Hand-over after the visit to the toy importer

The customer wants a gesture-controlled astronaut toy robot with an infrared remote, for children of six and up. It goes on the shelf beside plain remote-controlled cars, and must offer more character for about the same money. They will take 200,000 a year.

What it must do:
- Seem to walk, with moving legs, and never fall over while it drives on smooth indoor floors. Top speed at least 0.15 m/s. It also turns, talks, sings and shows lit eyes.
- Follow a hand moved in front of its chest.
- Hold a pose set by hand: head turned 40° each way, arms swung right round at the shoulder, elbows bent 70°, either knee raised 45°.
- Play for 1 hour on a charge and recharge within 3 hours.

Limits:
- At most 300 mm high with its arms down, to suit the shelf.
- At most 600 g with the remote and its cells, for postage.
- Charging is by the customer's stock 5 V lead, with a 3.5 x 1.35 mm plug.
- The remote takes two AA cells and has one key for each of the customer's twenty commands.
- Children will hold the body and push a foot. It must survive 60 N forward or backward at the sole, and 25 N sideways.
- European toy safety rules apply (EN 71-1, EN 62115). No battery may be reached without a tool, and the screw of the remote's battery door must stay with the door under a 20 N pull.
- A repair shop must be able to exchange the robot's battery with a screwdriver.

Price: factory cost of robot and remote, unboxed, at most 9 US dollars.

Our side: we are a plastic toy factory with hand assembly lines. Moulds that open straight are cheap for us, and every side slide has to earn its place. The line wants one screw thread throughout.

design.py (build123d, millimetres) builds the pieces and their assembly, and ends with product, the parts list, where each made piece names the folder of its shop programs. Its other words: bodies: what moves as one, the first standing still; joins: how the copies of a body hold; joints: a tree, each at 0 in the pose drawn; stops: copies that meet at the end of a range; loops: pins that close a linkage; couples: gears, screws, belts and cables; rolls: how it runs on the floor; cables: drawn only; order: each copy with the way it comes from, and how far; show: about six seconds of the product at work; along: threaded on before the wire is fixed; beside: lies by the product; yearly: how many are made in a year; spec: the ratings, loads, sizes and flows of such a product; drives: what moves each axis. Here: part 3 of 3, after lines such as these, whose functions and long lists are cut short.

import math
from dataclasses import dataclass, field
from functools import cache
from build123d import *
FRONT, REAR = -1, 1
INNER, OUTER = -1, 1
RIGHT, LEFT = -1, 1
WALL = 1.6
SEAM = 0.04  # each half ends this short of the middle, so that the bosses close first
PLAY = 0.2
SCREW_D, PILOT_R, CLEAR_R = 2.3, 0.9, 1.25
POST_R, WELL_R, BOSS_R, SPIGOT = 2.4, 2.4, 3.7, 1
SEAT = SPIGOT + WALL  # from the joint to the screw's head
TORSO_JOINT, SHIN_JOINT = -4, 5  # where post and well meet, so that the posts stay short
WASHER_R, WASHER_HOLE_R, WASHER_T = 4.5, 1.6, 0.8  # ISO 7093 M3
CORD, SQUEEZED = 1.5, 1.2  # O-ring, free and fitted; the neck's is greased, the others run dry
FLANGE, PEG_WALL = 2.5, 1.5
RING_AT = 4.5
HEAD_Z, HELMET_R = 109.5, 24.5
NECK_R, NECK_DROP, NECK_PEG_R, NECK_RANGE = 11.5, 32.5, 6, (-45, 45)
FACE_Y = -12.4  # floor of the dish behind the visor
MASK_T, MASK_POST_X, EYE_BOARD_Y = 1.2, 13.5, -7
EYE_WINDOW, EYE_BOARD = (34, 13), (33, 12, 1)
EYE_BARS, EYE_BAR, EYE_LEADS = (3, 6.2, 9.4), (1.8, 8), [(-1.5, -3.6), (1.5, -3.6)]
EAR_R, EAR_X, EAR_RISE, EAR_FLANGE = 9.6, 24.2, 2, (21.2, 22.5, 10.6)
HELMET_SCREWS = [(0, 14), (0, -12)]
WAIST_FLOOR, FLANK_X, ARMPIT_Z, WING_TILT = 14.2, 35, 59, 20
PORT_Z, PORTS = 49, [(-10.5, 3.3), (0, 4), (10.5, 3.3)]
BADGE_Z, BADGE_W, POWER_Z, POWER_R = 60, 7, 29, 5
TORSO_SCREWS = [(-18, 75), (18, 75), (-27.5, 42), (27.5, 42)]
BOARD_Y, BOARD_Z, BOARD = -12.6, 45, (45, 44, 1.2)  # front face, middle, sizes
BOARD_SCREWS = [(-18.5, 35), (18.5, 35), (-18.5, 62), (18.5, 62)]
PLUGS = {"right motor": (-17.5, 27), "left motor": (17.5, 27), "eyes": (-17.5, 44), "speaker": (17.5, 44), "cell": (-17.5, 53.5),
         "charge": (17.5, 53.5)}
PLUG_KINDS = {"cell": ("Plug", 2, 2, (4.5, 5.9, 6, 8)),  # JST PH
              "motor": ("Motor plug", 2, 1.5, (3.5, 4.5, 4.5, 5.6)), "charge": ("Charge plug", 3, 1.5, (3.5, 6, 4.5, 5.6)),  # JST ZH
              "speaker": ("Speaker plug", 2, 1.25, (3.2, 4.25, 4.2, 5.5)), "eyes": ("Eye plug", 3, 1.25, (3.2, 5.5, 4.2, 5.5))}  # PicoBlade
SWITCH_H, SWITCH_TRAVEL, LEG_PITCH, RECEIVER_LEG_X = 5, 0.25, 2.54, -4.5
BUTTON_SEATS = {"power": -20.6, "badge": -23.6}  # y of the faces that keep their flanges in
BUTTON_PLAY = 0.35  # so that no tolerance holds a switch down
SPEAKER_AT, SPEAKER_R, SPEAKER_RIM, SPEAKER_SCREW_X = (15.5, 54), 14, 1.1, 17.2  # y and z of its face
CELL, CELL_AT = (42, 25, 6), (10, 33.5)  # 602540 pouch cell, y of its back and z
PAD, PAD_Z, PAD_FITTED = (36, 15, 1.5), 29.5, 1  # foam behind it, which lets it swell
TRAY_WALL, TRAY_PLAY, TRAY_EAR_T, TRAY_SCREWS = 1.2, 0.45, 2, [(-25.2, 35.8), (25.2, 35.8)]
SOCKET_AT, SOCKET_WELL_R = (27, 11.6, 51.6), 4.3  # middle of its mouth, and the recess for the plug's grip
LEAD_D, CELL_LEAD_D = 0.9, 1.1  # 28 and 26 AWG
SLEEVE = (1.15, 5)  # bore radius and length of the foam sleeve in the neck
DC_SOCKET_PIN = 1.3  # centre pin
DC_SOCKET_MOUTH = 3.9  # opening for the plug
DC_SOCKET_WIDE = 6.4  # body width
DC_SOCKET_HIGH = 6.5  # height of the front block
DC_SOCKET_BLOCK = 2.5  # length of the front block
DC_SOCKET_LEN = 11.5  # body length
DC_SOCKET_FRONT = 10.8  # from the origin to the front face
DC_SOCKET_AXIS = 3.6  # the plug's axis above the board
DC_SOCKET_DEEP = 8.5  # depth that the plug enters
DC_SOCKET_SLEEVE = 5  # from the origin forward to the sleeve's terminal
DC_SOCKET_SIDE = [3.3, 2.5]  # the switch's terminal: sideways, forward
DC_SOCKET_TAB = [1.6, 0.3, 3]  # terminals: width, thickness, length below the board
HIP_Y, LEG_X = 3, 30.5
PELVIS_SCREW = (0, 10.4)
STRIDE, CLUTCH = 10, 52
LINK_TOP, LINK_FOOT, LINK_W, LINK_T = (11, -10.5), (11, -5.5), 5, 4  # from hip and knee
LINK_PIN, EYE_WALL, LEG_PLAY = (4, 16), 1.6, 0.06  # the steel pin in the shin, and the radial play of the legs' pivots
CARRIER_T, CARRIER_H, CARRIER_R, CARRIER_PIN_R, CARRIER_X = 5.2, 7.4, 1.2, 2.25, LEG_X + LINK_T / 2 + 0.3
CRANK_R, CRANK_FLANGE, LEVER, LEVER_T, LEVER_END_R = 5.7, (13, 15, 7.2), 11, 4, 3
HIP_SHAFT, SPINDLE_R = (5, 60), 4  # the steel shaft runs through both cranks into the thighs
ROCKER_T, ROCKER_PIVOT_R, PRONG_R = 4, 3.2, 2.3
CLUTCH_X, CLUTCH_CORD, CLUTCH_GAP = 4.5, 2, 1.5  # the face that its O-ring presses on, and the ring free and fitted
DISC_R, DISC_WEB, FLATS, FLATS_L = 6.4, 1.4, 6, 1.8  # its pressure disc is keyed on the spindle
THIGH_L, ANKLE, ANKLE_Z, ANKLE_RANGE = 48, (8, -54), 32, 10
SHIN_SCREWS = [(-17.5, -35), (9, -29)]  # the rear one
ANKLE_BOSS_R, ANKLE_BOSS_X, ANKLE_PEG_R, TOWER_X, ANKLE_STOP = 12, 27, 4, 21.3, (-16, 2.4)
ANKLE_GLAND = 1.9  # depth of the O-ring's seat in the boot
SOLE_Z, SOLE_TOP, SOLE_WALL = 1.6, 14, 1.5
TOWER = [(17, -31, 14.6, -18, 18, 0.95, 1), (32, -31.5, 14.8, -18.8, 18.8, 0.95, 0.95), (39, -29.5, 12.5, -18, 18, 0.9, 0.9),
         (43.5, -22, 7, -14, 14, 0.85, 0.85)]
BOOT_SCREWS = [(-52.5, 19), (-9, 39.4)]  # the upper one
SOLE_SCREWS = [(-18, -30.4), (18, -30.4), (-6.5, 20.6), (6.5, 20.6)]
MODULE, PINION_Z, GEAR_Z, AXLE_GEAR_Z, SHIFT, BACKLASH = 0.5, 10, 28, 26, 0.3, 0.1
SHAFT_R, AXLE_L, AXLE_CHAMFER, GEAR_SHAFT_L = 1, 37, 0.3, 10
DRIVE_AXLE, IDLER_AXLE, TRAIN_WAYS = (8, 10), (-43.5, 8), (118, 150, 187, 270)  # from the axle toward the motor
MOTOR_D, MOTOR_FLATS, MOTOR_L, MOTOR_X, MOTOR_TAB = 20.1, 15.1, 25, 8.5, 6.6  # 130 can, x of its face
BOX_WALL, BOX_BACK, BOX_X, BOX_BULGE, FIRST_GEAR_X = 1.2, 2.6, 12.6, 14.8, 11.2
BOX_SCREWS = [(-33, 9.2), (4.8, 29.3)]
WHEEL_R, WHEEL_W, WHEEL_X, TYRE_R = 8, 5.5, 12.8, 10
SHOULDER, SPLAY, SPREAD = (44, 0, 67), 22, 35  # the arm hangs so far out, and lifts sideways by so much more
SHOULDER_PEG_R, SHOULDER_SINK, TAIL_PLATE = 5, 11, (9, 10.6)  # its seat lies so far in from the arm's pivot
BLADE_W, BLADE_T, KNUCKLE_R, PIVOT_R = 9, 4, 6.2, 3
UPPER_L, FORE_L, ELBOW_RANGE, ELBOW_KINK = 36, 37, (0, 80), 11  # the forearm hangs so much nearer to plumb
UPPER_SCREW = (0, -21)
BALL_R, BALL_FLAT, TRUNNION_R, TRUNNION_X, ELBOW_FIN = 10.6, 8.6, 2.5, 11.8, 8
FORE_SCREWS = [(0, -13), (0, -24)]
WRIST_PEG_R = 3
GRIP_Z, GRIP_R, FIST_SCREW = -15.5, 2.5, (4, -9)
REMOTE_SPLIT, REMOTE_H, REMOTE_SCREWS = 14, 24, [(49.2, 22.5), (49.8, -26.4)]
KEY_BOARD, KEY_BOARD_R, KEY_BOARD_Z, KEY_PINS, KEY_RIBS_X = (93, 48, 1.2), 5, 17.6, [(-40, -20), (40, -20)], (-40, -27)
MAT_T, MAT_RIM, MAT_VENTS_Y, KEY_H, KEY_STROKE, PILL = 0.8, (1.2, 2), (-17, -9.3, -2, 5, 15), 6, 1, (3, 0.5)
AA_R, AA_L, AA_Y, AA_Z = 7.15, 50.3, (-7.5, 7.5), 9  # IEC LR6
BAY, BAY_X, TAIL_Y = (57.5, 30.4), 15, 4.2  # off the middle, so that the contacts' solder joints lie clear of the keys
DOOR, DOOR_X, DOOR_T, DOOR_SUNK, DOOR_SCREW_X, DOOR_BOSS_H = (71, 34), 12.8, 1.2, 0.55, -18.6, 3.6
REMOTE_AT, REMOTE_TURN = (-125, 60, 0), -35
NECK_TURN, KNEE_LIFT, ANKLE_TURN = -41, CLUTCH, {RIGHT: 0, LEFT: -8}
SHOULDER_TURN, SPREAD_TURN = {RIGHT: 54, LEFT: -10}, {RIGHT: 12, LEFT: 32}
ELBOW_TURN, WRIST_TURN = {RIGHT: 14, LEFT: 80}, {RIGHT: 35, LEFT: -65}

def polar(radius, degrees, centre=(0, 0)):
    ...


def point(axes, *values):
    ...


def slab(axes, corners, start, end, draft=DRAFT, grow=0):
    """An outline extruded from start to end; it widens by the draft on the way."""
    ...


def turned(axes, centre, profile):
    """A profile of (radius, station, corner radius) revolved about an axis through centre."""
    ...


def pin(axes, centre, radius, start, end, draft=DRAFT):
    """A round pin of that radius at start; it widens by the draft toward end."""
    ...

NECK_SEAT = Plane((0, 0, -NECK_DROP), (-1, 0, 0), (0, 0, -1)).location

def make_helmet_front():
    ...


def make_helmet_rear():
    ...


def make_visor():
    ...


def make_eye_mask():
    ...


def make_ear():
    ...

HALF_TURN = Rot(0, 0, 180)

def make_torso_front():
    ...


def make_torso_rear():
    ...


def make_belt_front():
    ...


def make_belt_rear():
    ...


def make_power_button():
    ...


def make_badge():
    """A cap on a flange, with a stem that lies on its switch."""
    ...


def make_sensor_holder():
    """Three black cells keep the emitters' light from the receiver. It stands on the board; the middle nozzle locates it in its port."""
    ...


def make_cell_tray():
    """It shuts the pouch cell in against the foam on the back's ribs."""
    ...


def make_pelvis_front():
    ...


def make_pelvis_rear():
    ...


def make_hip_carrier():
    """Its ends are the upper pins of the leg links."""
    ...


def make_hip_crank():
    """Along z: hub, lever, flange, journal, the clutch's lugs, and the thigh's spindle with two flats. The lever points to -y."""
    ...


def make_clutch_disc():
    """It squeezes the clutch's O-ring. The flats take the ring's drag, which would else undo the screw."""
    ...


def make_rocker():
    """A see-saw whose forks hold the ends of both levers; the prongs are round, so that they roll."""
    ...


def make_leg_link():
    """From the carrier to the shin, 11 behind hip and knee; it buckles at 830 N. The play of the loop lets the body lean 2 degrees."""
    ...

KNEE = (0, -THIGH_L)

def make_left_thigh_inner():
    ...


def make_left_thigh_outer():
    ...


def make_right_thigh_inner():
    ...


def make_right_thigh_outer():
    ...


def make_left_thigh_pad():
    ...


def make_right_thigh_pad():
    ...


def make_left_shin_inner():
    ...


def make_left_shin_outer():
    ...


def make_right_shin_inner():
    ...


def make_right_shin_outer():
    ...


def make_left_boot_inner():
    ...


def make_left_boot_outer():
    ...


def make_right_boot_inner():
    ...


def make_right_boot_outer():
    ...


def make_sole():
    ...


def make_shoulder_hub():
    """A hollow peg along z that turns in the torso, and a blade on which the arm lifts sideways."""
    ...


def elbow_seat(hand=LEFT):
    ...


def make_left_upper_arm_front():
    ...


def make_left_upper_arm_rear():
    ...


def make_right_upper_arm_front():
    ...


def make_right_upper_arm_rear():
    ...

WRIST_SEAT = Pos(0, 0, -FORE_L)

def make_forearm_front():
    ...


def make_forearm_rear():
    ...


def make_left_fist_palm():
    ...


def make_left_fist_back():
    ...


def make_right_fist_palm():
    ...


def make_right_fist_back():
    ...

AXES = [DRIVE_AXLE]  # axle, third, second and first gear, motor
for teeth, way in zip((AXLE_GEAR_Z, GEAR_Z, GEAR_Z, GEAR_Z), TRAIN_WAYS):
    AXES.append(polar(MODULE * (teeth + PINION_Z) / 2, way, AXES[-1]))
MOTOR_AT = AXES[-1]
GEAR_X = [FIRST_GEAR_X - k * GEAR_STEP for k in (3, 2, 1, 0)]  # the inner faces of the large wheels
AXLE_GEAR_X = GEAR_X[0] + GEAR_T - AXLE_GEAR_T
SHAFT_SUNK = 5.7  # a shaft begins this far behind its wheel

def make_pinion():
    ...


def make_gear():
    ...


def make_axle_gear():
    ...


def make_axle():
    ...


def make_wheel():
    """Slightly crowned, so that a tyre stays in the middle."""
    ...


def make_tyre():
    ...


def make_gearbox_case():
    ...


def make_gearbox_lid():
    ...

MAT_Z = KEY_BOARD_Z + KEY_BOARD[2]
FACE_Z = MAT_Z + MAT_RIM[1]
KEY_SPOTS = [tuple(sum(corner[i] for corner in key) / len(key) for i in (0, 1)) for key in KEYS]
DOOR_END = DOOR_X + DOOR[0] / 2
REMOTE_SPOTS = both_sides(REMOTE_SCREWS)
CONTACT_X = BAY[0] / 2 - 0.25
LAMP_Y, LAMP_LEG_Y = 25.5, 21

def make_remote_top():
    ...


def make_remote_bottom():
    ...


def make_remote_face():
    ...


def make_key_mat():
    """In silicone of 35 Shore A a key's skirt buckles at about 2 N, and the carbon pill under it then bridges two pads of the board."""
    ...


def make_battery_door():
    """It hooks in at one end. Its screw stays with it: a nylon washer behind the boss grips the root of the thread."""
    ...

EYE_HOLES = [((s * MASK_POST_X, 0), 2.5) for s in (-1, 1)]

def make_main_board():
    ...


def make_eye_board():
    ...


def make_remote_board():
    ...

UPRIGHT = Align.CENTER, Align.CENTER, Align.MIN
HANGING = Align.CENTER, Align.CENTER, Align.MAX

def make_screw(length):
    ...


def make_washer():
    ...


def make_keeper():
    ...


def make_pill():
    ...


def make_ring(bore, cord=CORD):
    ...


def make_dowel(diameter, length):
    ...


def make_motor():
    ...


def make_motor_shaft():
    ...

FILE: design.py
def make_cell():
    with BuildPart() as cell:
        Box(*CELL, align=UPRIGHT)
        fillet(cell.edges().filter_by(Axis.X), 1.8)
    return cell.part


def make_foam_pad():
    with BuildPart() as pad:
        Box(*PAD[:2], PAD_FITTED + 0.3, align=HANGING)
    return pad.part


def make_speaker():
    with BuildPart() as speaker:
        add(turned("zxy", (0, 0), [(0, -2.6), (11, -2.6), (11.2, -0.6), (12, -0.6), (12, 0), (SPEAKER_R, 0), (SPEAKER_R, -SPEAKER_RIM),
                                   (11.7, -SPEAKER_RIM), (11.4, -3.1), (6.75, -3.1), (6.75, -5, 0.5), (0, -5)]))
    return speaker.part


def make_speaker_cone():
    with BuildPart() as cone:
        add(turned("zxy", (0, 0), [(0, -0.8), (4.9, -2), (11.2, -0.6), (12, -0.6), (12, -0.35), (11.2, -0.35), (4.9, -1.75), (0, -0.55)]))
    return cone.part


def make_dc_socket_body():
    back = DC_SOCKET_LEN - DC_SOCKET_FRONT
    with BuildPart() as body:
        with Locations((0, DC_SOCKET_BLOCK / 2 - DC_SOCKET_FRONT, DC_SOCKET_HIGH / 2)):
            Box(DC_SOCKET_WIDE, DC_SOCKET_BLOCK, DC_SOCKET_HIGH)
        with Locations((0, back, DC_SOCKET_AXIS / 2)):
            Box(DC_SOCKET_WIDE, DC_SOCKET_LEN - 1, DC_SOCKET_AXIS, align=(Align.CENTER, Align.MAX, Align.CENTER))
        with Locations(Location((0, back, DC_SOCKET_AXIS), (90, 0, 0))):
            # Round back
            Cylinder(0.9 * (DC_SOCKET_HIGH - DC_SOCKET_AXIS), DC_SOCKET_LEN - 1, align=(Align.CENTER, Align.CENTER, Align.MIN))
        with Locations(Location((0, -DC_SOCKET_FRONT, DC_SOCKET_AXIS), (90, 0, 0))):
            Cylinder(DC_SOCKET_MOUTH / 2, DC_SOCKET_DEEP, align=(Align.CENTER, Align.CENTER, Align.MAX), mode=Mode.SUBTRACT)
        side, ahead = DC_SOCKET_SIDE
        with Locations((side, -ahead, 0)):
            Box(2 * DC_SOCKET_TAB[1], DC_SOCKET_TAB[0], 2 * DC_SOCKET_TAB[2], mode=Mode.SUBTRACT)  # room for the switch's terminal
    return body.part


def make_dc_socket_metal():
    wide, thick, long = DC_SOCKET_TAB
    side, ahead = DC_SOCKET_SIDE
    with BuildPart() as metal:
        with Locations(Location((0, DC_SOCKET_DEEP - DC_SOCKET_FRONT, DC_SOCKET_AXIS), (90, 0, 0))):
            Cylinder(DC_SOCKET_PIN / 2, DC_SOCKET_DEEP - 1, align=(Align.CENTER, Align.CENTER, Align.MIN))
            fillet(metal.edges().group_by(Axis.Y)[0], 0.3 * DC_SOCKET_PIN)
        with Locations((0, 0, -long / 2), (0, -DC_SOCKET_SLEEVE, -long / 2)):
            Box(wide, thick, long)
        with Locations((side, -ahead, 0)):
            Box(thick, wide, 2 * long)
    return metal.part


def make_neck_sleeve():
    with BuildPart() as sleeve:
        Cylinder(NECK_PEG_R - PEG_WALL + 0.3, SLEEVE[1], align=UPRIGHT)  # squeezed in the neck
        Hole(SLEEVE[0])
    return sleeve.part


def make_switch():
    with BuildPart() as switch:
        Box(6, 6, 3.5, align=UPRIGHT)
        with GridLocations(0, 4.5, 1, 2):  # legs
            Box(9, 0.7, 0.3, align=UPRIGHT)
        with Locations((0, 0, 2.2)):
            Cylinder(1.85, 2, align=UPRIGHT, mode=Mode.SUBTRACT)
    return switch.part


def make_switch_plunger():
    with BuildPart() as plunger:
        with Locations((0, 0, SWITCH_H)):
            Cylinder(1.75, SWITCH_H - 2.2 - SWITCH_TRAVEL, align=HANGING)
    return plunger.part


def plug_kind(lead):
    return PLUG_KINDS[lead.split()[-1]]


def make_plug(lead="cell"):
    """A board's socket with its keyed plug."""
    width, length, height, mated = plug_kind(lead)[3]
    with BuildPart() as plug:
        Box(width, length, height, align=UPRIGHT)
        Box(width - 1.1, length - 1.1, mated, align=UPRIGHT)
    return plug.part


def lamp(radius, foot):
    """A leaded LED along z, its flange on z = foot."""
    return turned("zxy", (0, 0),
                  [(0, foot), (radius + 0.4, foot), (radius + 0.4, foot + 1), (radius, foot + 1),
                   (radius, foot + 3.45 * radius, radius - 0.1), (0, foot + 3.45 * radius)])


def make_emitter():
    with BuildPart() as emitter:
        add(lamp(1.5, 7))
        with GridLocations(0, LEG_PITCH, 1, 2):
            Box(0.5, 0.5, 7.5, align=UPRIGHT)
    return emitter.part


def make_receiver():
    with BuildPart() as receiver:
        with Locations((0, 0, 4)):
            Box(7, 5.8, 2.8, align=UPRIGHT)
        with Locations((0, 0, 6.6)):
            Sphere(2)
        with Locations((RECEIVER_LEG_X, 0, 0)), GridLocations(0, LEG_PITCH, 1, 3):  # legs, bent down to the board
            Box(0.5, 0.5, 5, align=UPRIGHT)
            with Locations((0.75, 0, 4.75)):
                Box(2, 0.5, 0.5)
    return receiver.part


def make_remote_lamp():
    """Its legs are bent up to the board."""
    back, rise = LAMP_LEG_Y - LAMP_Y, KEY_BOARD_Z - REMOTE_SPLIT
    with BuildPart() as led:
        add(lamp(2.5, 0))
        for x in (-LEG_PITCH / 2, LEG_PITCH / 2):
            add(slab("xyz", [(0.25, 0.5), (0.25, back - 0.25), (-rise, back - 0.25), (-rise, back + 0.25), (-0.25, back + 0.25),
                             (-0.25, 0.5)], x - 0.25, x + 0.25, 0))
    return led.part


def make_aa_cell():
    with BuildPart() as cell:
        add(turned("zxy", (0, 0), [(0, 0), (AA_R, 0, 0.5), (AA_R, AA_L - 1.2, 0.5), (2.55, AA_L - 1.2), (2.55, AA_L), (0, AA_L)]))
    return cell.part

def contact(width, buttons, springs):
    """A plate in the y-z plane with a solder tail; a button for a cell's plus and a conical spring for its minus face -x."""
    reach = BAY[0] - AA_L - 1.2
    with BuildPart() as plate:
        Box(0.4, width, 10)
        with Locations((0, TAIL_Y)):
            Box(0.4, 1.6, MAT_Z + 1 - AA_Z, align=UPRIGHT)
        for y in buttons:
            add(pin("xyz", (y, 0), 2, -1, 0, 20))
        for y in springs:
            add(turned("xyz", (y, 0), [(4, 0), (3.4, 0), (1.6, -reach), (2.2, -reach)]))
    return plate.part


def make_plus_contact():
    return contact(10, [0], [])


def make_minus_contact():
    return contact(10, [], [0])


def make_bridge_contact():
    return contact(25, [AA_Y[0]], [AA_Y[1]])



HANDS = {RIGHT: "right", LEFT: "left"}
ALONG = {"x": Plane.YZ.location, "y": Rot(-90, 0, 0), "z": Location()}  # turns a piece's z onto that axis


def onto(axes, spot, station, side=1):
    """A place at spot and station, with z along the first of the axes, toward that side."""
    return Pos(point(axes, station, *spot)) * ALONG[axes[0]] * Rot(90 - 90 * side, 0, 0)


def linkage(swing):
    """Pitch of the shin and of the link when the thigh has swung forward so far."""
    knee, drawn = polar(THIGH_L, -90 - swing), (LINK_FOOT[0], LINK_FOOT[1] - THIGH_L)
    arm, span = math.hypot(*LINK_FOOT), math.dist(knee, LINK_TOP)
    heading = lambda a, b: math.degrees(math.atan2(b[1] - a[1], b[0] - a[0]))
    way = heading(knee, LINK_TOP) - math.degrees(math.acos((arm ** 2 + span ** 2 - math.dist(LINK_TOP, drawn) ** 2) / (2 * arm * span)))
    return way - heading((0, 0), LINK_FOOT), heading(LINK_TOP, polar(arm, way, knee)) - heading(LINK_TOP, drawn)


LIFT = {RIGHT: 0, LEFT: KNEE_LIFT}
SWING = {hand: hand * STRIDE + LIFT[hand] for hand in HANDS}
ANKLE_TURN[RIGHT] = -linkage(SWING[RIGHT])[0]
HIP_Z = ANKLE_Z - polar(THIGH_L, -90 - SWING[RIGHT])[1] - (Rot(-ANKLE_TURN[RIGHT], 0, 0) * Pos(0, *ANKLE)).position.Z
TORSO = Pos(0, 0, HIP_Z)
HIPS = TORSO * Pos(0, HIP_Y, 0)
HEAD = TORSO * Pos(0, 0, HEAD_Z) * Rot(0, 0, NECK_TURN)
REMOTE = Pos(REMOTE_AT) * Rot(0, 0, REMOTE_TURN)
X, Y, Z = Vector(1, 0, 0), Vector(0, 1, 0), Vector(0, 0, 1)
SOCKET_SEAT = Plane(Vector(SOCKET_AT) - (DC_SOCKET_AXIS, DC_SOCKET_FRONT, 0), Z, X).location

PLACES, FRAMES, WHEELS, BODIES = {}, {}, {}, {"torso": []}
JOINTS, STOPS, JOINS, COUPLES, LOOPS, DRIVES = [], [], [], [], [], []


def world(frame, *local):
    return [round(v, 4) for v in (frame * Pos(*local)).position]


def heading(frame, way):
    return [round(v, 6) for v in (frame * Pos(way)).position - frame.position]


def copy(name, body, place):
    PLACES.setdefault(name, []).append(place)
    BODIES.setdefault(body, []).append(f"{name}-{len(PLACES[name])}")
    return BODIES[body][-1]


def step(copies, frame=None, way=None, travel=40):
    """One step of the order of assembly; the copies come from that way of the frame."""
    put = {"put": [copies] if isinstance(copies, str) else copies}
    return put if frame is None else {**put, "from": heading(frame, way), "travel": travel}


def group(name, *steps):
    return {"group": name, "steps": list(steps)}


def hinge(name, on, moves, frame, axis, limits=None, pose=0, between=None, **more):
    """A hinge through the frame's origin; its limits count from the upright stance, and between names the copies that meet at each."""
    JOINTS.append({"name": name, "type": "hinge", "on": on, "moves": moves, "at": world(frame, 0, 0, 0), "axis": heading(frame, axis),
                   **more})
    if limits:
        JOINTS[-1]["range"] = [round(v - pose, 2) for v in limits]
        STOPS.extend({"joint": name, "at": at, "between": pair} for at, pair in zip(JOINTS[-1]["range"], between or ()))


def screws(body, frame, axes, spots, seat, side, length=8):
    """The step that drives a screw at each spot, its head on that side."""
    return step([copy(f"Screw {length}", body, frame * onto(axes, spot, seat, side)) for spot in spots], frame, point(axes, side, 0, 0), 60)


def ring_step(ring, frame):
    return step(ring, frame, Z, 10)


def head_steps(torso_halves):
    front, rear = copy("Helmet front", "head", HEAD), copy("Helmet rear", "head", HEAD)
    mask = copy("Eye mask", "head", HEAD * onto("yxz", (0, 0), FACE_Y - MASK_T))
    lights = copy("Eye board", "head", HEAD * onto("yxz", (0, 0), EYE_BOARD_Y + EYE_BOARD[2], -1))
    visor = copy("Visor", "head", HEAD * onto("yxz", (0, 0), FACE_Y - MASK_T, -1))
    ears = [copy("Ear disc", "head", HEAD * onto("xyz", (0, 0), s * EAR_FLANGE[0], s)) for s in (-1, 1)]
    ring = copy("Neck ring", "head", HEAD * NECK_SEAT * Pos(0, 0, RING_AT))
    sleeve = copy("Cable sleeve", "head", HEAD * NECK_SEAT * Pos(0, 0, 0.5))
    JOINS.extend([[visor, front, "glue"], [sleeve, front, "glue"]])
    hinge("neck", "torso", "head", HEAD, Z, NECK_RANGE, NECK_TURN, [[rear, torso_halves[1]], [front, torso_halves[0]]],
          holds_by=[ring, torso_halves[0]])
    return [group("eyes", step(mask), step(lights, HEAD, Y),
                  screws("head", HEAD, "yxz", [spot for spot, _ in EYE_HOLES], EYE_BOARD_Y + EYE_BOARD[2], 1, 6)),
            group("head", step(front), step("@eyes", HEAD, -Y), step(visor, HEAD, -Y), step([*ears, sleeve], HEAD, Y), step(rear, HEAD, Y),
                  screws("head", HEAD, "yxz", HELMET_SCREWS, SEAT, REAR), ring_step(ring, HEAD * NECK_SEAT))]


def arm_steps(hand, torso_halves):
    side, title = HANDS[hand], HANDS[hand].title()
    hub_body, upper_body, fore_body, fist_body = (f"{side} {link}" for link in ("hub", "upper arm", "forearm", "fist"))
    shoulder = TORSO * Pos(hand * SHOULDER[0], *SHOULDER[1:]) * Rot(0, hand * WING_TILT, 0) * Rot(-SHOULDER_TURN[hand], 0, 0)
    upper = shoulder * Rot(0, -hand * (WING_TILT + SPLAY + SPREAD_TURN[hand]), 0)
    fore = upper * elbow_seat(hand) * Rot(-ELBOW_TURN[hand], 0, 0)
    wrist = fore * WRIST_SEAT * Rot(0, 0, WRIST_TURN[hand])
    peg = shoulder * onto("xyz", (0, 0), -hand * SHOULDER_SINK, -hand)
    hub = copy("Shoulder hub", hub_body, peg)
    upper_front, upper_rear = (copy(f"{title} upper arm {half}", upper_body, upper) for half in ("front", "rear"))
    fore_front, fore_rear = (copy(f"Forearm {half}", fore_body, fore) for half in ("front", "rear"))
    back, palm = (copy(f"{title} fist {half}", fist_body, wrist) for half in ("back", "palm"))
    shoulder_ring = copy("Shoulder ring", hub_body, peg * Pos(0, 0, RING_AT))
    spread_ring = copy("Friction ring", upper_body, upper * onto("yxz", (0, 0), (BLADE_T + SQUEEZED) / 2))
    elbow_rings = [copy("Elbow ring", fore_body, fore * onto("xyz", (0, 0), s * (BALL_FLAT + SQUEEZED / 2))) for s in (-1, 1)]
    wrist_ring = copy("Friction ring", fist_body, wrist * Pos(0, 0, RING_AT))
    hinge(f"{side} shoulder", "torso", hub_body, shoulder, -X, holds_by=[shoulder_ring, torso_halves[0]],
          after={f"{side} elbow": -ELBOW_TURN[hand]})
    hinge(f"{side} spread", hub_body, upper_body, upper, -hand * Y, (0, SPREAD), SPREAD_TURN[hand], [[upper_front, hub]] * 2,
          holds_by=[spread_ring, hub])
    hinge(f"{side} elbow", upper_body, fore_body, fore, -X, ELBOW_RANGE, ELBOW_TURN[hand],
          [[fore_rear, upper_rear], [fore_front, upper_rear]], holds_by=[elbow_rings[0], upper_rear])
    hinge(f"{side} wrist", fore_body, fist_body, wrist, Z, holds_by=[wrist_ring, fore_rear])
    # It goes in straight, and is then bent
    laid_in = {**step(f"@{fore_body}", upper, Y), "turn": {"at": world(fore, 0, 0, 0), "axis": heading(fore, X), "angle": ELBOW_TURN[hand]}}
    return [group(fist_body, step(back), step(palm, wrist, -hand * X), screws(fist_body, wrist, "xyz", [FIST_SCREW], -hand * SEAT, -hand),
                  ring_step(wrist_ring, wrist)),
            group(fore_body, step(fore_front), step(f"@{fist_body}", fore, Y), step(fore_rear, fore, Y),
                  screws(fore_body, fore, "yxz", FORE_SCREWS, SEAT, REAR),
                  *(step(ring, fore, s * X, 10) for ring, s in zip(elbow_rings, (-1, 1)))),
            group(f"{side} arm", step(upper_front), laid_in, step(hub, upper, Y), step(spread_ring, upper, Y), step(upper_rear, upper, Y),
                  screws(upper_body, upper, "yxz", [(0, 0)], BLADE_T / 2 + SQUEEZED + SEAT, REAR),
                  screws(upper_body, upper, "yxz", [UPPER_SCREW], SEAT, REAR), ring_step(shoulder_ring, peg))]


def gearbox_steps(side, frame):
    foot, rotor = f"{side} foot", f"{side} rotor"
    case, lid = copy("Gearbox case", foot, frame), copy("Gearbox lid", foot, frame)
    steps, wheel_steps, gears, phase = [], [], [], 0
    for name, axle_at in (("drive", DRIVE_AXLE), ("idler", IDLER_AXLE)):
        body = f"{side} {name} axle"
        axle = copy("Axle", body, frame * onto("xyz", axle_at, 0))
        hinge(f"{side} {name}", foot, body, frame * Pos(0, *axle_at), X)
        treads = []
        for s in (-1, 1):
            place = frame * onto("xyz", axle_at, s * (WHEEL_X + WHEEL_W / 2))
            treads.append(copy("Wheel", body, place))
            JOINS.append([treads[-1], axle, "press"])
            wheel_steps.append(step(treads[-1], frame, s * X, 12))
            if name == "drive":
                treads[-1], wheel = copy("Tyre", body, place), treads[-1]
                JOINS.append([treads[-1], wheel, "press"])  # it is stretched on
                wheel_steps.append(step(treads[-1], frame, s * X, 12))
        WHEELS.setdefault(side, []).append([f"{side} {name}", *treads])
        if name == "drive":
            gears.append(copy("Axle gear", body, frame * onto("xyz", axle_at, AXLE_GEAR_X)))
            JOINS.append([gears[0], axle, "press"])
            steps += [group(body, step(axle), step(gears[0], frame, X, 25)), step(f"@{body}", frame, X)]
        else:
            steps.append(step(axle, frame, X))
    seat = frame * onto("xyz", MOTOR_AT, MOTOR_X)
    motor, shaft = copy("Motor", foot, seat), copy("Motor shaft", rotor, seat)
    driver, gear_steps = f"{side} drive", []
    for k, (at, way, teeth) in enumerate(zip(AXES[1:], TRAIN_WAYS, (AXLE_GEAR_Z, GEAR_Z, GEAR_Z, GEAR_Z))):
        phase = way + 180 - 180 / PINION_Z - (phase - way) * teeth / PINION_Z  # a gap of this pinion meets a tooth of the wheel before
        body = f"{side} gear {3 - k}" if k < 3 else rotor
        if k < 3:
            gears.append(copy("Nylon gear" if k % 2 == 0 else "Acetal gear", body,
                              frame * onto("xyz", at, GEAR_X[k + 1]) * Rot(0, 0, phase)))
            gear_steps += [step(copy("Gear shaft", foot, frame * onto("xyz", at, GEAR_X[k + 1] - SHAFT_SUNK)), frame, X, 20),
                           step(gears[-1], frame, X, 20)]
        else:
            gears.append(copy("Pinion", body, frame * onto("xyz", at, FIRST_GEAR_X - 0.8) * Rot(0, 0, phase)))
        hinge(body, foot, body, frame * Pos(0, *at), X)
        COUPLES.append({"follows": body, "drive": driver, "ratio": -teeth / PINION_Z, "between": gears[:-3:-1]})
        driver = body
    JOINS.append([gears[-1], shaft, "press"])
    # 0.7 mN m rated at the motor, and 1.35 stalled at its driver's limit of 0.74 A; 0.9 a mesh
    DRIVES.append({"joint": f"{side} drive", "by": [motor, shaft], "rated": 0.026, "peak": 0.05, "speed": 1050, "brake": False})
    return [group(f"{side} motor", step([motor, shaft]), step(gears[-1], frame, X, 15)),
            group(f"{side} gearbox", step(case), step(f"@{side} motor", frame, X), *steps, *gear_steps, step(lid, frame, X, 20),
                  screws(foot, frame, "xyz", BOX_SCREWS, MOTOR_X + SEAT, 1, 7), *wheel_steps)]


def crank_place(hand):
    return HIPS * Rot(-hand * STRIDE, 0, 0) * Rot(0, 90 * hand, 0)


def leg_steps(hand, crank):
    """The groups that are built aside, and the steps that hang the leg on its crank."""
    side, title, out = HANDS[hand], HANDS[hand].title(), hand * X
    thigh_body, link_body, shin_body, foot = (f"{side} {link}" for link in ("thigh", "link", "shin", "foot"))
    pitch, lean = linkage(SWING[hand])
    hip = HIPS * Pos(hand * LEG_X, 0, 0)
    upper = hip * Rot(-SWING[hand], 0, 0)
    lower = upper * Pos(0, *KNEE) * Rot(SWING[hand] + pitch, 0, 0)
    ankle = lower * Pos(0, *ANKLE) * Rot(ANKLE_TURN[hand], 0, 0)
    shoe, strut = ankle * Pos(0, 0, -ANKLE_Z), hip * Pos(0, *LINK_TOP) * Rot(lean, 0, 0)
    halves = lambda link, body, frame: [copy(f"{title} {link} {half}", body, frame) for half in ("inner", "outer")]
    thighs, shins, boots = halves("thigh", thigh_body, upper), halves("shin", shin_body, lower), halves("boot", foot, shoe)
    pad, tray = copy(f"{title} thigh pad", thigh_body, upper), copy("Sole", foot, shoe)
    link = copy("Leg link", link_body, strut * ALONG["x"])
    link_pin = copy("Link pin", shin_body, lower * onto("xyz", LINK_FOOT, -LINK_PIN[1] / 2))
    rings = [copy("Ankle ring", foot, ankle * onto("xyz", (0, 0), s * hand * (TOWER_X - ANKLE_GLAND / 2))) for s in (INNER, OUTER)]
    clutch_ring = copy("Clutch ring", f"{side} crank", upper * onto("xyz", (0, 0), hand * (CLUTCH_X + CLUTCH_GAP / 2)))
    disc = copy("Clutch disc", f"{side} crank", crank_place(hand) * Pos(0, 0, LEG_X + CLUTCH_X + CLUTCH_GAP))
    JOINS.append([pad, thighs[1], "glue"])
    hinge(f"{side} knee lift", f"{side} crank", thigh_body, upper, -X, (0, CLUTCH), LIFT[hand], [[crank, thighs[0]]] * 2,
          holds_by=[clutch_ring, thighs[1]], after={"right hip": 0}, lifted=True)
    hinge(f"{side} knee", thigh_body, shin_body, lower, X)
    hinge(f"{side} link", "torso", link_body, strut, X)
    hinge(f"{side} ankle", shin_body, foot, ankle, X, (-ANKLE_RANGE, ANKLE_RANGE), ANKLE_TURN[hand], [[shins[1], boots[1]]] * 2,
          holds_by=[rings[1], shins[1]], lifted=True)
    LOOPS.append({"between": [link_body, shin_body], "at": world(lower, 0, *LINK_FOOT), "axis": list(X)})
    FRAMES[hand] = shoe, lower, upper
    aside = [*gearbox_steps(side, shoe),
             group(foot, step(boots[1]), step(f"@{side} gearbox", shoe, -out, 60), step(boots[0], shoe, -out, 60),
                   screws(foot, shoe, "xyz", BOOT_SCREWS, -hand * SEAT, -hand), step(tray, shoe, -Z),
                   screws(foot, shoe, "zxy", SOLE_SCREWS, SOLE_TOP + SEAM - WALL, -1, 7),
                   *(step(ring, shoe, s * out, 10) for ring, s in zip(rings, (INNER, OUTER)))),
             group(f"{side} lower leg", step(shins[1]), step(link_pin, lower, -out), step(link, lower, -out),
                   step(f"@{foot}", lower, -out, 60), step(shins[0], lower, -out, 60),
                   screws(shin_body, lower, "xyz", SHIN_SCREWS, hand * (SHIN_JOINT - SEAT), -hand))]
    hung = [step(thighs[0], upper, out), step(f"@{side} lower leg", upper, out, 70), step(thighs[1], upper, out),
            step(clutch_ring, upper, out, 20), step(disc, upper, out, 20),
            screws(f"{side} crank", upper, "xyz", [(0, 0)], hand * (CLUTCH_X + CLUTCH_GAP + FLATS_L + DISC_WEB), hand),
            {**screws(thigh_body, upper, "xyz", [KNEE], -hand * SEAT, -hand), "travel": 26}, step(pad, upper, out, 20)]
    return aside, hung


def hip_steps():
    front, rear = copy("Pelvis front", "torso", HIPS), copy("Pelvis rear", "torso", HIPS)
    carrier = copy("Hip carrier", "torso", HIPS * Pos(0, *LINK_TOP))
    shaft = copy("Hip shaft", "torso", HIPS * onto("xyz", (0, 0), -HIP_SHAFT[1] / 2))
    pivot = HIPS * Pos(0, -LEVER, 0) * Rot(0, -STRIDE, 0)
    rocker = copy("Rocker", "rocker", pivot * onto("yxz", (0, 0), -ROCKER_T / 2))
    washer = copy("Washer", "torso", HIPS * onto("yxz", (0, 0), ROCKER_T / 2 + PLAY - LEVER))
    cranks = {}
    for hand, side in HANDS.items():
        frame = HIPS * Rot(-hand * STRIDE, 0, 0)
        cranks[hand] = copy("Hip crank", f"{side} crank", crank_place(hand))
        hinge(f"{side} hip", "torso", f"{side} crank", frame, -X, (-STRIDE, STRIDE), hand * STRIDE, [[cranks[hand], rear]] * 2,
              holds_by="load", posed=True, after={f"{leg} knee lift": 0 for leg in HANDS.values()})
    hinge("rocker", "torso", "rocker", pivot, Y)
    COUPLES.extend([{"follows": "rocker", "drive": "right hip", "ratio": 1, "between": [rocker, cranks[RIGHT]]},
                    {"follows": "left hip", "drive": "rocker", "ratio": -1, "between": [cranks[LEFT], rocker]}])
    legs = [leg_steps(hand, cranks[hand]) for hand in HANDS]
    return [*legs[0][0], *legs[1][0], group("cranks", step(shaft), *(step(cranks[hand], HIPS, hand * X) for hand in HANDS)),
            # The front lies in a nest while the legs are hung. Their leads are laid in it from behind, and the rear closes over them
            group("legs", step(front), step(rocker, HIPS, Y), step(washer, HIPS, Y),
                  screws("torso", HIPS, "yxz", [(0, 0)], ROCKER_T / 2 + PLAY + WASHER_T - LEVER, 1, 7), step("@cranks", HIPS, Y),
                  step(carrier, HIPS, Y), *legs[0][1], *legs[1][1], step(rear, HIPS, Y),
                  screws("torso", HIPS, "yxz", [PELVIS_SCREW], SEAT, REAR),
                  screws("torso", HIPS, "yxz", [(0, LINK_TOP[1])], LINK_TOP[0] + CARRIER_T / 2 + WALL, REAR, 12))]


def robot_steps():
    front, rear = halves = copy("Torso front", "torso", TORSO), copy("Torso rear", "torso", TORSO)
    on_board = lambda x, z: TORSO * onto("yxz", (x, z), BOARD_Y, -1)
    behind = BOARD_Y + BOARD[2]
    main = copy("Main board", "torso", TORSO * Pos(0, behind, BOARD_Z) * Rot(90, 0, 0))
    belts = copy("Belt front", "torso", TORSO), copy("Belt rear", "torso", TORSO)
    holder = copy("Sensor holder", "torso", on_board(0, PORT_Z))
    optics = [copy("Infrared emitter" if x else "Infrared receiver", "torso", on_board(x, PORT_Z)) for x, _ in PORTS]
    plugs = [copy(plug_kind(lead)[0], "torso", TORSO * onto("yxz", spot, behind)) for lead, spot in PLUGS.items()]
    keys, switch_steps = [], []
    for name, piece, z in (("power", "Power button", POWER_Z), ("badge", "Badge button", BADGE_Z)):
        keys.append(copy(piece, f"{name} button", TORSO * onto("yxz", (0, z), BUTTON_SEATS[name] + BUTTON_PLAY, -1)))
        switch, plunger = copy("Switch", "torso", on_board(0, z)), copy("Switch plunger", f"{name} button", on_board(0, z))
        JOINTS.append({"name": f"{name} button", "type": "slide", "on": "torso", "moves": f"{name} button",
                       "at": world(TORSO, 0, BOARD_Y, z), "axis": list(Y), "range": [-BUTTON_PLAY, SWITCH_TRAVEL]})
        STOPS.extend([{"joint": f"{name} button", "at": -BUTTON_PLAY, "between": [keys[-1], front]},
                      {"joint": f"{name} button", "at": SWITCH_TRAVEL, "between": [plunger, switch]}])
        JOINS.append([switch, main, "solder"])
        switch_steps.append(step([switch, plunger], TORSO, -Y, 10))
    face, z = SPEAKER_AT
    speaker = [copy(name, "torso", TORSO * onto("yxz", (0, z), face)) for name in ("Speaker", "Speaker cone")]
    clamps = [(s * SPEAKER_SCREW_X, z) for s in (-1, 1)]
    washers = [copy("Washer", "torso", TORSO * onto("yxz", spot, face - SPEAKER_RIM, -1)) for spot in clamps]
    socket = [copy(f"Socket {part}", "torso", TORSO * SOCKET_SEAT) for part in ("body", "metal")]
    cell = copy("Cell", "torso", TORSO * onto("yxz", (0, CELL_AT[1]), CELL_AT[0], -1))
    pad = copy("Foam tape", "torso", TORSO * onto("yxz", (0, PAD_Z), CELL_AT[0] + PAD_FITTED))
    floor = CELL_AT[0] - CELL[2]
    tray = copy("Cell tray", "torso", TORSO * onto("yxz", (0, CELL_AT[1]), floor))
    JOINS.extend([*([part, main, "solder"] for part in optics + plugs), [belts[0], front, "glue"], [belts[1], rear, "glue"],
                  [pad, rear, "glue"]])
    return [*hip_steps(), *head_steps(halves), *arm_steps(RIGHT, halves), *arm_steps(LEFT, halves),
            group("main board", step(main), *switch_steps, step(optics, TORSO, -Y, 10), step(plugs, TORSO, Y, 10)),
            group("cell", step(tray), step(cell, TORSO, Y)),
            group("back", step(rear), step(belts[1], TORSO, Y), step(speaker, TORSO, -Y), step(washers, TORSO, -Y),
                  screws("torso", TORSO, "yxz", clamps, face - SPEAKER_RIM - WASHER_T, -1, 6), step(socket, TORSO, -Y),
                  step(pad, TORSO, -Y), step("@cell", TORSO, -Y), screws("torso", TORSO, "yxz", TRAY_SCREWS, floor - TRAY_WALL, -1, 7)),
            step(front), step(belts[0], TORSO, -Y), step([*keys, holder], TORSO, Y),
            step("@main board", TORSO, Y), screws("torso", TORSO, "yxz", BOARD_SCREWS, behind, 1, 6),
            *(step(f"@{name}", TORSO, Y, 90) for name in ("legs", "head", "right arm", "left arm")), step("@back", TORSO, Y, 60),
            screws("torso", TORSO, "yxz", TORSO_SCREWS, SEAT + TORSO_JOINT, REAR)]


def remote_steps():
    lying = lambda name, *place: copy(name, "torso", REMOTE * Pos(*place))
    bottom, top, door = lying("Remote bottom", 0, 0, 0), lying("Remote top", 0, 0, 0), lying("Battery door", 0, 0, DOOR_SUNK)
    keys, mat, face = lying("Remote board", 0, 0, KEY_BOARD_Z), lying("Key mat", 0, 0, MAT_Z), lying("Remote face", 0, 0, FACE_Z)
    led = copy("Remote lamp", "torso", REMOTE * onto("yxz", (0, REMOTE_SPLIT), LAMP_Y))
    pills = [lying("Carbon pill", *spot, MAT_Z + KEY_STROKE) for spot in KEY_SPOTS]
    keeper = lying("Keeper washer", DOOR_SCREW_X, 0, DOOR_SUNK + DOOR_BOSS_H)
    bay = REMOTE * Pos(BAY_X, 0, AA_Z)
    contacts = [copy("Plus contact", "torso", bay * Pos(CONTACT_X, AA_Y[0])), copy("Minus contact", "torso", bay * Pos(CONTACT_X, AA_Y[1])),
                copy("Bridge contact", "torso", bay * Pos(-CONTACT_X, 0) * HALF_TURN)]
    cells = [copy("AA cell", "torso", bay * onto("xyz", (y, 0), s * (CONTACT_X - 1 - AA_L), s)) for y, s in zip(AA_Y, (1, -1))]
    JOINS.extend([*([part, keys, "solder"] for part in (led, *contacts)), *([mat, pill, "overmould"] for pill in pills)])
    tilt = 30
    hooked = {**step(door, REMOTE * Rot(0, -tilt, 0), -X),
              "turn": {"at": world(REMOTE, DOOR_END, 0, DOOR_SUNK), "axis": heading(REMOTE, -Y), "angle": tilt}}
    return [group("remote board", step(keys), step(led, REMOTE, -Z, 10)), group("keys", step(mat), step(pills, REMOTE, -Z, 10)),
            group("remote", step(bottom), step("@remote board", REMOTE, Z), step(contacts, REMOTE, -Z), step("@keys", REMOTE, Z),
                  step(face, REMOTE, Z), step(top, REMOTE, Z), screws("torso", REMOTE, "zxy", REMOTE_SPOTS, REMOTE_SPLIT - SEAT, -1),
                  step(cells, REMOTE, -Z), step(keeper, REMOTE, -Z), hooked,
                  screws("torso", REMOTE, "zxy", [(DOOR_SCREW_X, 0)], DOOR_SUNK + 2.2, -1, 7)),
            step("@remote", REMOTE, Z)]


ORDER = robot_steps() + remote_steps()


# Wiring
# A point is its place, the way the pair runs there, and half the step from the red lead to the black.

def pair(plug, *stretches, red=Z, thick=LEAD_D):
    """Two leads through stretches (body, frame, points) into a keyed plug on the main board; the red one takes the pin on that side."""
    (x, z), (_, poles, pitch, sizes) = PLUGS[plug], plug_kind(plug)
    stretches += ("torso", TORSO, [((x, BOARD_Y + BOARD[2] + sizes[3], z), -Y, -red * (poles - 1) * pitch / 2)]),
    return [{"d": thick, "finish": f"{colour} plastic",
             "through": [[body, world(frame, Vector(place) + k * across), heading(frame, way.normalized())]
                         for body, frame, points in stretches for place, way, across in points]}
            for k, colour in ((-1, "red"), (1, "black"))]


def motor_leads(hand):
    """Out of the boot's top, over the knee's post, up the thigh beside its link, and through the hip in front of the carrier."""
    side, (shoe, lower, upper), inward, near = HANDS[hand], FRAMES[hand], -hand * X, 0.55
    lane, beside = -hand * 3.6, hand * X * near
    foot = [((MOTOR_X - MOTOR_L - 2.4, MOTOR_AT[0], MOTOR_AT[1] + 1), Y + Z, MOTOR_TAB * Y),
            ((-18.9, -2.9, 17.6), X / 3 + Y / 2 + Z, (Y - Z / 2) * near), ((-12, -1, 25), X + Z, Y * near),
            ((-1, 1, TOWER[-1][0]), Z, (Y + hand * X).normalized() * near)]
    bow = [] if LIFT[hand] else [((hand * 8, -10.2, -21), Z + hand * X / 20, beside)]  # slack, which a lifted knee takes up
    shin = [((lane, 2.5, -30), Z - Y / 2, beside), *bow, ((lane, -5.2, -2), Z, beside), ((lane, -0.5, 5.2), Y + Z / 3, beside)]
    thigh = [((lane, 4.5, -29), Z, beside), ((lane - hand, 3.5, -19), Z + inward / 4, beside)]
    hips = [((hand * 20, 3.5, LINK_TOP[1]), inward, Z * near), ((hand * 13.5, 3.5, LINK_TOP[1]), inward, Z * near),
            ((hand * 7, 5.8, -1), Z + Y / 8, beside), ((hand * 7, -2, 17), Z - Y / 4, beside)]
    return pair(f"{side} motor", (f"{side} foot", shoe, foot), (f"{side} shin", lower, shin), (f"{side} thigh", upper, thigh),
                ("torso", HIPS, hips), ("torso", TORSO, [((hand * 11.5, 0.9, 25.5), Z - 2 * inward, (hand * X - Z).normalized() * near)]))


def eye_leads():
    """Round the helmet's lower boss and down the hollow neck."""
    x, z = EYE_LEADS[1]
    head = [((0, EYE_BOARD_Y + EYE_BOARD[2], z), Y, x * X), ((0, 0, -12), -Z, (BOSS_R + 1.3) * X), ((0, 0, -27), -Z, 0.55 * X),
            ((0, 0, -39), -Z, 0.55 * X)]
    chest = [((0, 0, 58), -Z, 0.55 * X), ((-10.5, 1, 44.5), -X - Z / 4, (X / 4 - Z) * 0.55)]
    return pair("eyes", ("head", HEAD, head), ("torso", TORSO, chest))


def back_leads():
    """Those of cell, speaker and socket are some 110 long, so that the back stands aside while they are plugged in."""
    def hank(x, across):
        """The slack hangs between the main board and the cell's tray."""
        return [((x, -2, 66), -Y, across), ((x, -10, 58), -Z, across), ((x, -10, 30), -Z, across), ((x, -6, 26), Y, across),
                ((x, -2, 30), Z, across)]

    near, wide, tags = 0.55, 0.7, (SOCKET_SEAT * Pos(0, -DC_SOCKET_SLEEVE / 2, 0.4 - DC_SOCKET_TAB[2])).position
    cell = [((PLUGS["cell"][0], CELL_AT[0] - CELL[2] / 2, CELL_AT[1] + CELL[1] / 2), Z, X), ((-11, 7, 58), Z + X / 2, (X - Z / 2) * wide),
            *hank(-5, X * wide), ((-5, -2, 46), Z, X * wide), ((-11.5, 1.5, 53.5), -X, Z * wide)]
    speaker = [((8.8, SPEAKER_AT[0] - 3.1, SPEAKER_AT[1]), -Y, -2 * Z), ((5, 4.5, 61), Z - Y / 4, X * 0.7), *hank(4, X * near),
               ((4, -2, 36), Z, X * near), ((11, 1.2, 44), X, -Z * near)]
    socket = [(tags, -X, DC_SOCKET_SLEEVE / 2 * Y), ((11, 5, 59), Z, (Y - X) * near / 1.4), *hank(8.5, -X * near),
              ((8.5, -2, 44), Z, -X * near), ((12.5, 1.2, 53.5), X + Y / 6 + Z / 5, Z * near)]
    return [*pair("cell", ("torso", TORSO, cell), red=-Z, thick=CELL_LEAD_D), *pair("speaker", ("torso", TORSO, speaker)),
            *pair("charge", ("torso", TORSO, socket), red=-Z)]


CABLES = [*motor_leads(RIGHT), *motor_leads(LEFT), *eye_leads(), *back_leads()]


def placed(name, piece):
    return [place * piece for place in PLACES[name]]


if __name__ == "__main__":
    assembly = Compound(children=[
        *placed("Torso front", make_torso_front()),  # Torso front
        *placed("Torso rear", make_torso_rear()),  # Torso rear
        *placed("Pelvis front", make_pelvis_front()),  # Pelvis front
        *placed("Pelvis rear", make_pelvis_rear()),  # Pelvis rear
        *placed("Helmet front", make_helmet_front()),  # Helmet front
        *placed("Helmet rear", make_helmet_rear()),  # Helmet rear
        *placed("Visor", make_visor()),  # Visor
        *placed("Eye mask", make_eye_mask()),  # Eye mask
        *placed("Ear disc", make_ear()),  # Ear disc
        *placed("Belt front", make_belt_front()),  # Belt front
        *placed("Belt rear", make_belt_rear()),  # Belt rear
        *placed("Power button", make_power_button()),  # Power button
        *placed("Badge button", make_badge()),  # Badge button
        *placed("Sensor holder", make_sensor_holder()),  # Sensor holder
        *placed("Cell tray", make_cell_tray()),  # Cell tray
        *placed("Hip carrier", make_hip_carrier()),  # Hip carrier
        *placed("Hip crank", make_hip_crank()),  # Hip crank
        *placed("Clutch disc", make_clutch_disc()),  # Clutch disc
        *placed("Shoulder hub", make_shoulder_hub()),  # Shoulder hub
        *placed("Rocker", make_rocker()),  # Rocker
        *placed("Leg link", make_leg_link()),  # Leg link
        *placed("Right upper arm front", make_right_upper_arm_front()),  # Right upper arm front
        *placed("Right upper arm rear", make_right_upper_arm_rear()),  # Right upper arm rear
        *placed("Right fist back", make_right_fist_back()),  # Right fist back
        *placed("Right fist palm", make_right_fist_palm()),  # Right fist palm
        *placed("Right thigh pad", make_right_thigh_pad()),  # Right thigh pad
        *placed("Right thigh inner", make_right_thigh_inner()),  # Right thigh inner
        *placed("Right thigh outer", make_right_thigh_outer()),  # Right thigh outer
        *placed("Right shin inner", make_right_shin_inner()),  # Right shin inner
        *placed("Right shin outer", make_right_shin_outer()),  # Right shin outer
        *placed("Right boot inner", make_right_boot_inner()),  # Right boot inner
        *placed("Right boot outer", make_right_boot_outer()),  # Right boot outer
        *placed("Left upper arm front", make_left_upper_arm_front()),  # Left upper arm front
        *placed("Left upper arm rear", make_left_upper_arm_rear()),  # Left upper arm rear
        *placed("Left fist back", make_left_fist_back()),  # Left fist back
        *placed("Left fist palm", make_left_fist_palm()),  # Left fist palm
        *placed("Left thigh pad", make_left_thigh_pad()),  # Left thigh pad
        *placed("Left thigh inner", make_left_thigh_inner()),  # Left thigh inner
        *placed("Left thigh outer", make_left_thigh_outer()),  # Left thigh outer
        *placed("Left shin inner", make_left_shin_inner()),  # Left shin inner
        *placed("Left shin outer", make_left_shin_outer()),  # Left shin outer
        *placed("Left boot inner", make_left_boot_inner()),  # Left boot inner
        *placed("Left boot outer", make_left_boot_outer()),  # Left boot outer
        *placed("Forearm front", make_forearm_front()),  # Forearm front
        *placed("Forearm rear", make_forearm_rear()),  # Forearm rear
        *placed("Sole", make_sole()),  # Sole
        *placed("Gearbox case", make_gearbox_case()),  # Gearbox case
        *placed("Gearbox lid", make_gearbox_lid()),  # Gearbox lid
        *placed("Wheel", make_wheel()),  # Wheel
        *placed("Pinion", make_pinion()),  # Pinion
        *placed("Axle gear", make_axle_gear()),  # Axle gear
        *placed("Acetal gear", make_gear()),  # Acetal gear
        *placed("Nylon gear", make_gear()),  # Nylon gear
        *placed("Tyre", make_tyre()),  # Tyre
        *placed("Axle", make_axle()),  # Axle
        *placed("Remote top", make_remote_top()),  # Remote top
        *placed("Remote bottom", make_remote_bottom()),  # Remote bottom
        *placed("Battery door", make_battery_door()),  # Battery door
        *placed("Remote face", make_remote_face()),  # Remote face

        *placed("Key mat", make_key_mat()),  # Key mat
        *placed("Main board", make_main_board()),  # Main board
        *placed("Eye board", make_eye_board()),  # Eye board
        *placed("Remote board", make_remote_board()),  # Remote board
        *placed("Screw 6", make_screw(6)),  # Screw 6
        *placed("Screw 7", make_screw(7)),  # Screw 7
        *placed("Screw 8", make_screw(8)),  # Screw 8
        *placed("Screw 12", make_screw(12)),  # Screw 12
        *placed("Washer", make_washer()),  # Washer
        *placed("Keeper washer", make_keeper()),  # Keeper washer
        *placed("Carbon pill", make_pill()),  # Carbon pill
        *placed("Neck ring", make_ring(2 * NECK_PEG_R)),  # Neck ring
        *placed("Shoulder ring", make_ring(2 * SHOULDER_PEG_R)),  # Shoulder ring
        *placed("Elbow ring", make_ring(2 * TRUNNION_R)),  # Elbow ring
        *placed("Friction ring", make_ring(2 * WRIST_PEG_R)),  # Friction ring
        *placed("Ankle ring", make_ring(2 * ANKLE_PEG_R)),  # Ankle ring
        *placed("Clutch ring", make_ring(2 * SPINDLE_R, CLUTCH_CORD)),  # Clutch ring
        *placed("Gear shaft", make_dowel(2 * SHAFT_R, GEAR_SHAFT_L)),  # Gear shaft
        *placed("Hip shaft", make_dowel(*HIP_SHAFT)),  # Hip shaft
        *placed("Link pin", make_dowel(*LINK_PIN)),  # Link pin
        *placed("Motor", make_motor()),  # Motor
        *placed("Motor shaft", make_motor_shaft()),  # Motor shaft
        *placed("Cell", make_cell()),  # Cell
        *placed("Foam tape", make_foam_pad()),  # Foam tape
        *placed("Cable sleeve", make_neck_sleeve()),  # Cable sleeve
        *placed("Speaker", make_speaker()),  # Speaker
        *placed("Speaker cone", make_speaker_cone()),  # Speaker cone
        *placed("Socket body", make_dc_socket_body()),  # Socket body
        *placed("Socket metal", make_dc_socket_metal()),  # Socket metal
        *placed("Switch", make_switch()),  # Switch
        *placed("Switch plunger", make_switch_plunger()),  # Switch plunger
        *placed("Plug", make_plug()),  # Plug
        *placed("Motor plug", make_plug("motor")),  # Motor plug
        *placed("Charge plug", make_plug("charge")),  # Charge plug
        *placed("Speaker plug", make_plug("speaker")),  # Speaker plug
        *placed("Eye plug", make_plug("eyes")),  # Eye plug
        *placed("Infrared emitter", make_emitter()),  # Infrared emitter
        *placed("Infrared receiver", make_receiver()),  # Infrared receiver
        *placed("Remote lamp", make_remote_lamp()),  # Remote lamp
        *placed("AA cell", make_aa_cell()),  # AA cell
        *placed("Plus contact", make_plus_contact()),  # Plus contact
        *placed("Minus contact", make_minus_contact()),  # Minus contact
        *placed("Bridge contact", make_bridge_contact()),  # Bridge contact
    ])

WHITE, BLUE, BLACK = "#f2f2f4 plastic", "#1238b0 plastic", "#141416 plastic"
MOTOR = "small brushed DC motor 130, 3.7 V, 13000 rpm, with knurled shaft"
SPEAKER = "small loudspeaker 28 x 5, 8 ohm, 0.5 W"
SOCKET = "DC barrel socket 3.5 x 1.35, for boards, 12 V 1 A"
CELL_NAME = "lithium pouch cell 602540, high rate, with 3 A protection board, 3.7 V, 0.6 Ah, 6 x 25 x 42"
SWITCH = "tactile switch 6 x 6 x 5, surface mount, 1.6 N"


def made(material, finish, *names):
    return {name: {"folder": name.lower().replace(" ", "_"), "material": material, "finish": finish} for name in names}


def handed(*names):
    return [f"{side.title()} {name}" for side in HANDS.values() for name in names]


def unit(bought, material, finish, grams, **more):
    return {"bought": bought, "material": material, "finish": finish, "grams": grams, **more}


def stance(swing, distance, seconds):
    """Both soles flat, the right leg so far forward of upright and the left as far back."""
    move = {"right hip": swing + STRIDE, "roll": distance, "neck": -NECK_TURN}
    move |= {f"left {axle}": round(math.degrees(distance / radius)) for axle, radius in (("drive", TYRE_R), ("idler", WHEEL_R))}
    for hand, side in HANDS.items():
        move |= {f"{side} knee lift": -LIFT[hand], f"{side} ankle": round(-linkage(-hand * swing)[0] - ANKLE_TURN[hand], 2)}
    return {"move": move, "seconds": seconds}


def arms(shoulder, spread, elbow, wrist, neck, seconds):
    """The arms and the head are posed by hand."""
    move = {"neck": neck - NECK_TURN}
    for hand, side in HANDS.items():
        move |= {f"{side} shoulder": shoulder[hand] - SHOULDER_TURN[hand], f"{side} spread": spread - SPREAD_TURN[hand],
                 f"{side} elbow": elbow - ELBOW_TURN[hand], f"{side} wrist": -hand * wrist - WRIST_TURN[hand]}
    return {"move": move, "seconds": seconds}


product = {
    "name": "Gesture-controlled astronaut toy robot",
    "yearly": 200000,
    "pieces": {
        **made("ABS", WHITE, "Torso front", "Torso rear", "Pelvis front", "Pelvis rear", "Helmet front", "Helmet rear"),
        **made("ABS", WHITE, "Forearm front", "Forearm rear", *handed("upper arm front", "upper arm rear")),
        **made("ABS", WHITE, *handed("thigh inner", "thigh outer", "shin inner", "shin outer", "boot inner", "boot outer")),
        **made("ABS", BLUE, "Ear disc", "Belt front", "Belt rear", "Power button", "Badge button", "Sole", "Remote face",
               *handed("fist back", "fist palm", "thigh pad")),
        **made("ABS", BLACK, "Eye mask", "Sensor holder", "Cell tray", "Wheel", "Remote top", "Remote bottom", "Battery door"),
        **made("PC", "#1a0608 plastic", "Visor"),  # smoked: the eyes shine through it
        **made("zinc", "zinc", "Hip carrier"),
        **made("PA6-GF30", BLUE, "Leg link"),
        **made("acetal (POM)", WHITE, "Shoulder hub", "Hip crank", "Clutch disc", "Rocker", "Pinion", "Acetal gear", "Axle gear"),
        **made("PA6", "#e8e2cc plastic", "Nylon gear"),
        **made("PA6", BLACK, "Gearbox case", "Gearbox lid"),  # the axles run straight in it
        **made("TPE", "black rubber", "Tyre"),
        **made("silicone", WHITE, "Key mat"),
        **made("cold-heading steel C10C", "nickel", "Axle"),
        **made("FR4", "green", "Main board", "Eye board", "Remote board"),
        **{f"Screw {length}": {"bought": f"TAPPING {SCREW_D}x{length}"} for length in (6, 7, 8, 12)},
        "Washer": unit("large or penny washer ISO7093 M3, 9 x 0.8, zinc steel", "steel", "zinc steel", 0.35),
        "Keeper washer": unit("plastic washer M1.6, 1.7 x 4 x 0.3, nylon", "pa6", "white plastic", 0.004),
        "Carbon pill": unit("conductive carbon pill {} x {} for silicone keypads".format(*PILL), "silicone", "black rubber", 0.004),
        **{name: {"bought": f"ORING {2 * radius:g}x{CORD}"} for name, radius in
           (("Neck ring", NECK_PEG_R), ("Shoulder ring", SHOULDER_PEG_R), ("Elbow ring", TRUNNION_R), ("Friction ring", WRIST_PEG_R),
            ("Ankle ring", ANKLE_PEG_R))},
        "Clutch ring": {"bought": f"ORING {2 * SPINDLE_R}x{CLUTCH_CORD}"},
        "Gear shaft": {"bought": f"ISO2338 {2 * SHAFT_R}x{GEAR_SHAFT_L}"},
        "Hip shaft": {"bought": "ISO2338 {}x{}".format(*HIP_SHAFT)},
        "Link pin": {"bought": "ISO2338 {}x{}".format(*LINK_PIN)},
        "Motor": unit(MOTOR, "steel", "zinc steel", 16.6),
        "Motor shaft": unit(MOTOR, "steel", "steel", 0.27),
        "Cell": unit(CELL_NAME, "cell in aluminium foil", "#2858b8 plastic", 12.5),
        "Foam tape": unit("self-adhesive foam tape {} x {} x {}".format(*PAD), "foam", "white", 0.05),
        "Cable sleeve": unit("foam cable sleeve 9.6 x 2.3 x 5, as strain relief", "foam", "grey", 0.02),
        "Speaker": unit(SPEAKER, "zinc steel", "zinc steel", 5.3),
        "Speaker cone": unit(SPEAKER, "polyester film", "black", 0.16, flexible=True),
        "Socket body": unit(SOCKET, "pbt", "black plastic", 0.41),  # the leads are soldered straight to its terminals
        "Socket metal": unit(SOCKET, "brass, nickel-plated", "nickel", 0.16),
        "Switch": unit(SWITCH, "pa6", "black plastic", 0.25),
        "Switch plunger": unit(SWITCH, "pom", "grey plastic", 0.03),
        "Plug": unit("JST PH connector, 2 poles, socket and keyed plug, 2 A", "pa6", "white plastic", 0.25),
        "Motor plug": unit("JST ZH connector, 2 poles, socket and keyed plug, 1 A", "pa6", "white plastic", 0.12),
        "Charge plug": unit("JST ZH connector, 3 poles, socket and keyed plug, 1 A", "pa6", "white plastic", 0.16),
        "Speaker plug": unit("Molex PicoBlade connector, 2 poles, socket and keyed plug, 1 A", "pa6", "white plastic", 0.1),
        "Eye plug": unit("Molex PicoBlade connector, 3 poles, socket and keyed plug, 1 A", "pa6", "white plastic", 0.13),
        "Infrared emitter": unit("infrared LED 3 mm, 940 nm", "epoxy", "#30303a plastic", 0.1),
        "Infrared receiver": unit("infrared receiver TSOP38238, 38 kHz", "epoxy", "black plastic", 0.3),
        "Remote lamp": unit("infrared LED 5 mm, 940 nm", "epoxy", "clear", 0.3),
        "AA cell": {"bought": "CELL AA", "grams": 23},
        "Plus contact": unit("AA battery contact with button and solder tail", "spring steel", "nickel", 0.4),
        "Minus contact": unit("AA battery contact with conical spring, 9 long when free, and solder tail", "spring steel", "nickel", 0.7,
                              flexible=True),
        "Bridge contact": unit("AA battery contact pair with button and conical spring, 9 long when free", "spring steel", "nickel", 1.2,
                               flexible=True),
    },
    "bodies": BODIES,
    "joins": JOINS,
    "joints": JOINTS,
    "stops": STOPS,
    "loops": LOOPS,
    "couples": COUPLES,
    "drives": DRIVES,
    "rolls": {"along": [0, -1, 0], "wheels": WHEELS["right"], "driven_by": "right drive"},
    # VBAT: the cell, 3.7 V, 3 A at most through its protection board, by the "cell" pair and a 2 A plug. It feeds the main board, which
    # sleeps until the power button wakes it. 0.55 A on average, and 1.8 A with both motors stalled and the speaker sounding.
    # Plugs: the cell's (2 A), the motors', the socket's, the speaker's and the eyes' (1 A each) differ in series or poles.
    # +3V3: the regulator U7, 50 mA, for the controller U1, the memory U5 that holds songs and speech, and the gesture sensor.
    # VUSB: the charging socket, 5 V, 0.3 A, by the "charge" pair and the diode D4 to the charger U2.
    # Motors: each 0.24 A running, from the twin bridge U4, by the "right motor" and "left motor" pairs. It has dead time, and holds a
    # starting or jammed motor to 0.74 A. The power button stops them.
    # Speaker: 0.24 A peak and 0.44 W at most from the amplifier U6, by the "speaker" pair. Eyes: 30 mA through Q1, by the "eyes" pair.
    # The two buttons, the infrared emitters and the receiver stand on the main board, on pins of U1.
    # Remote: two AA cells, 3 V, 0.1 A, through contacts that are soldered into its board.
    "cables": CABLES,
    "order": ORDER,
    "beside": ["Remote bottom-1"],
    # Mass: an estimate, 390 g for the robot and 110 g for the remote with its cells.
    "spec": {"size": [None, None, 270], "grams": 500, "volts": 3.7, "run_hours": 1},
    "show": [{"light": True, "move": {"power button": SWITCH_TRAVEL}, "seconds": 0.3}, {"move": {"power button": 0}, "seconds": 0.1},
             stance(-STRIDE, 0, 0.9), stance(STRIDE, 35, 0.5), stance(-STRIDE, 70, 0.5), stance(STRIDE, 105, 0.5), stance(0, 122, 0.3),
             arms({RIGHT: 125, LEFT: -20}, SPREAD, 55, 80, 40, 1), arms({RIGHT: -20, LEFT: 125}, 0, 5, -40, -40, 1), stance(0, 0, 0.9)],
}
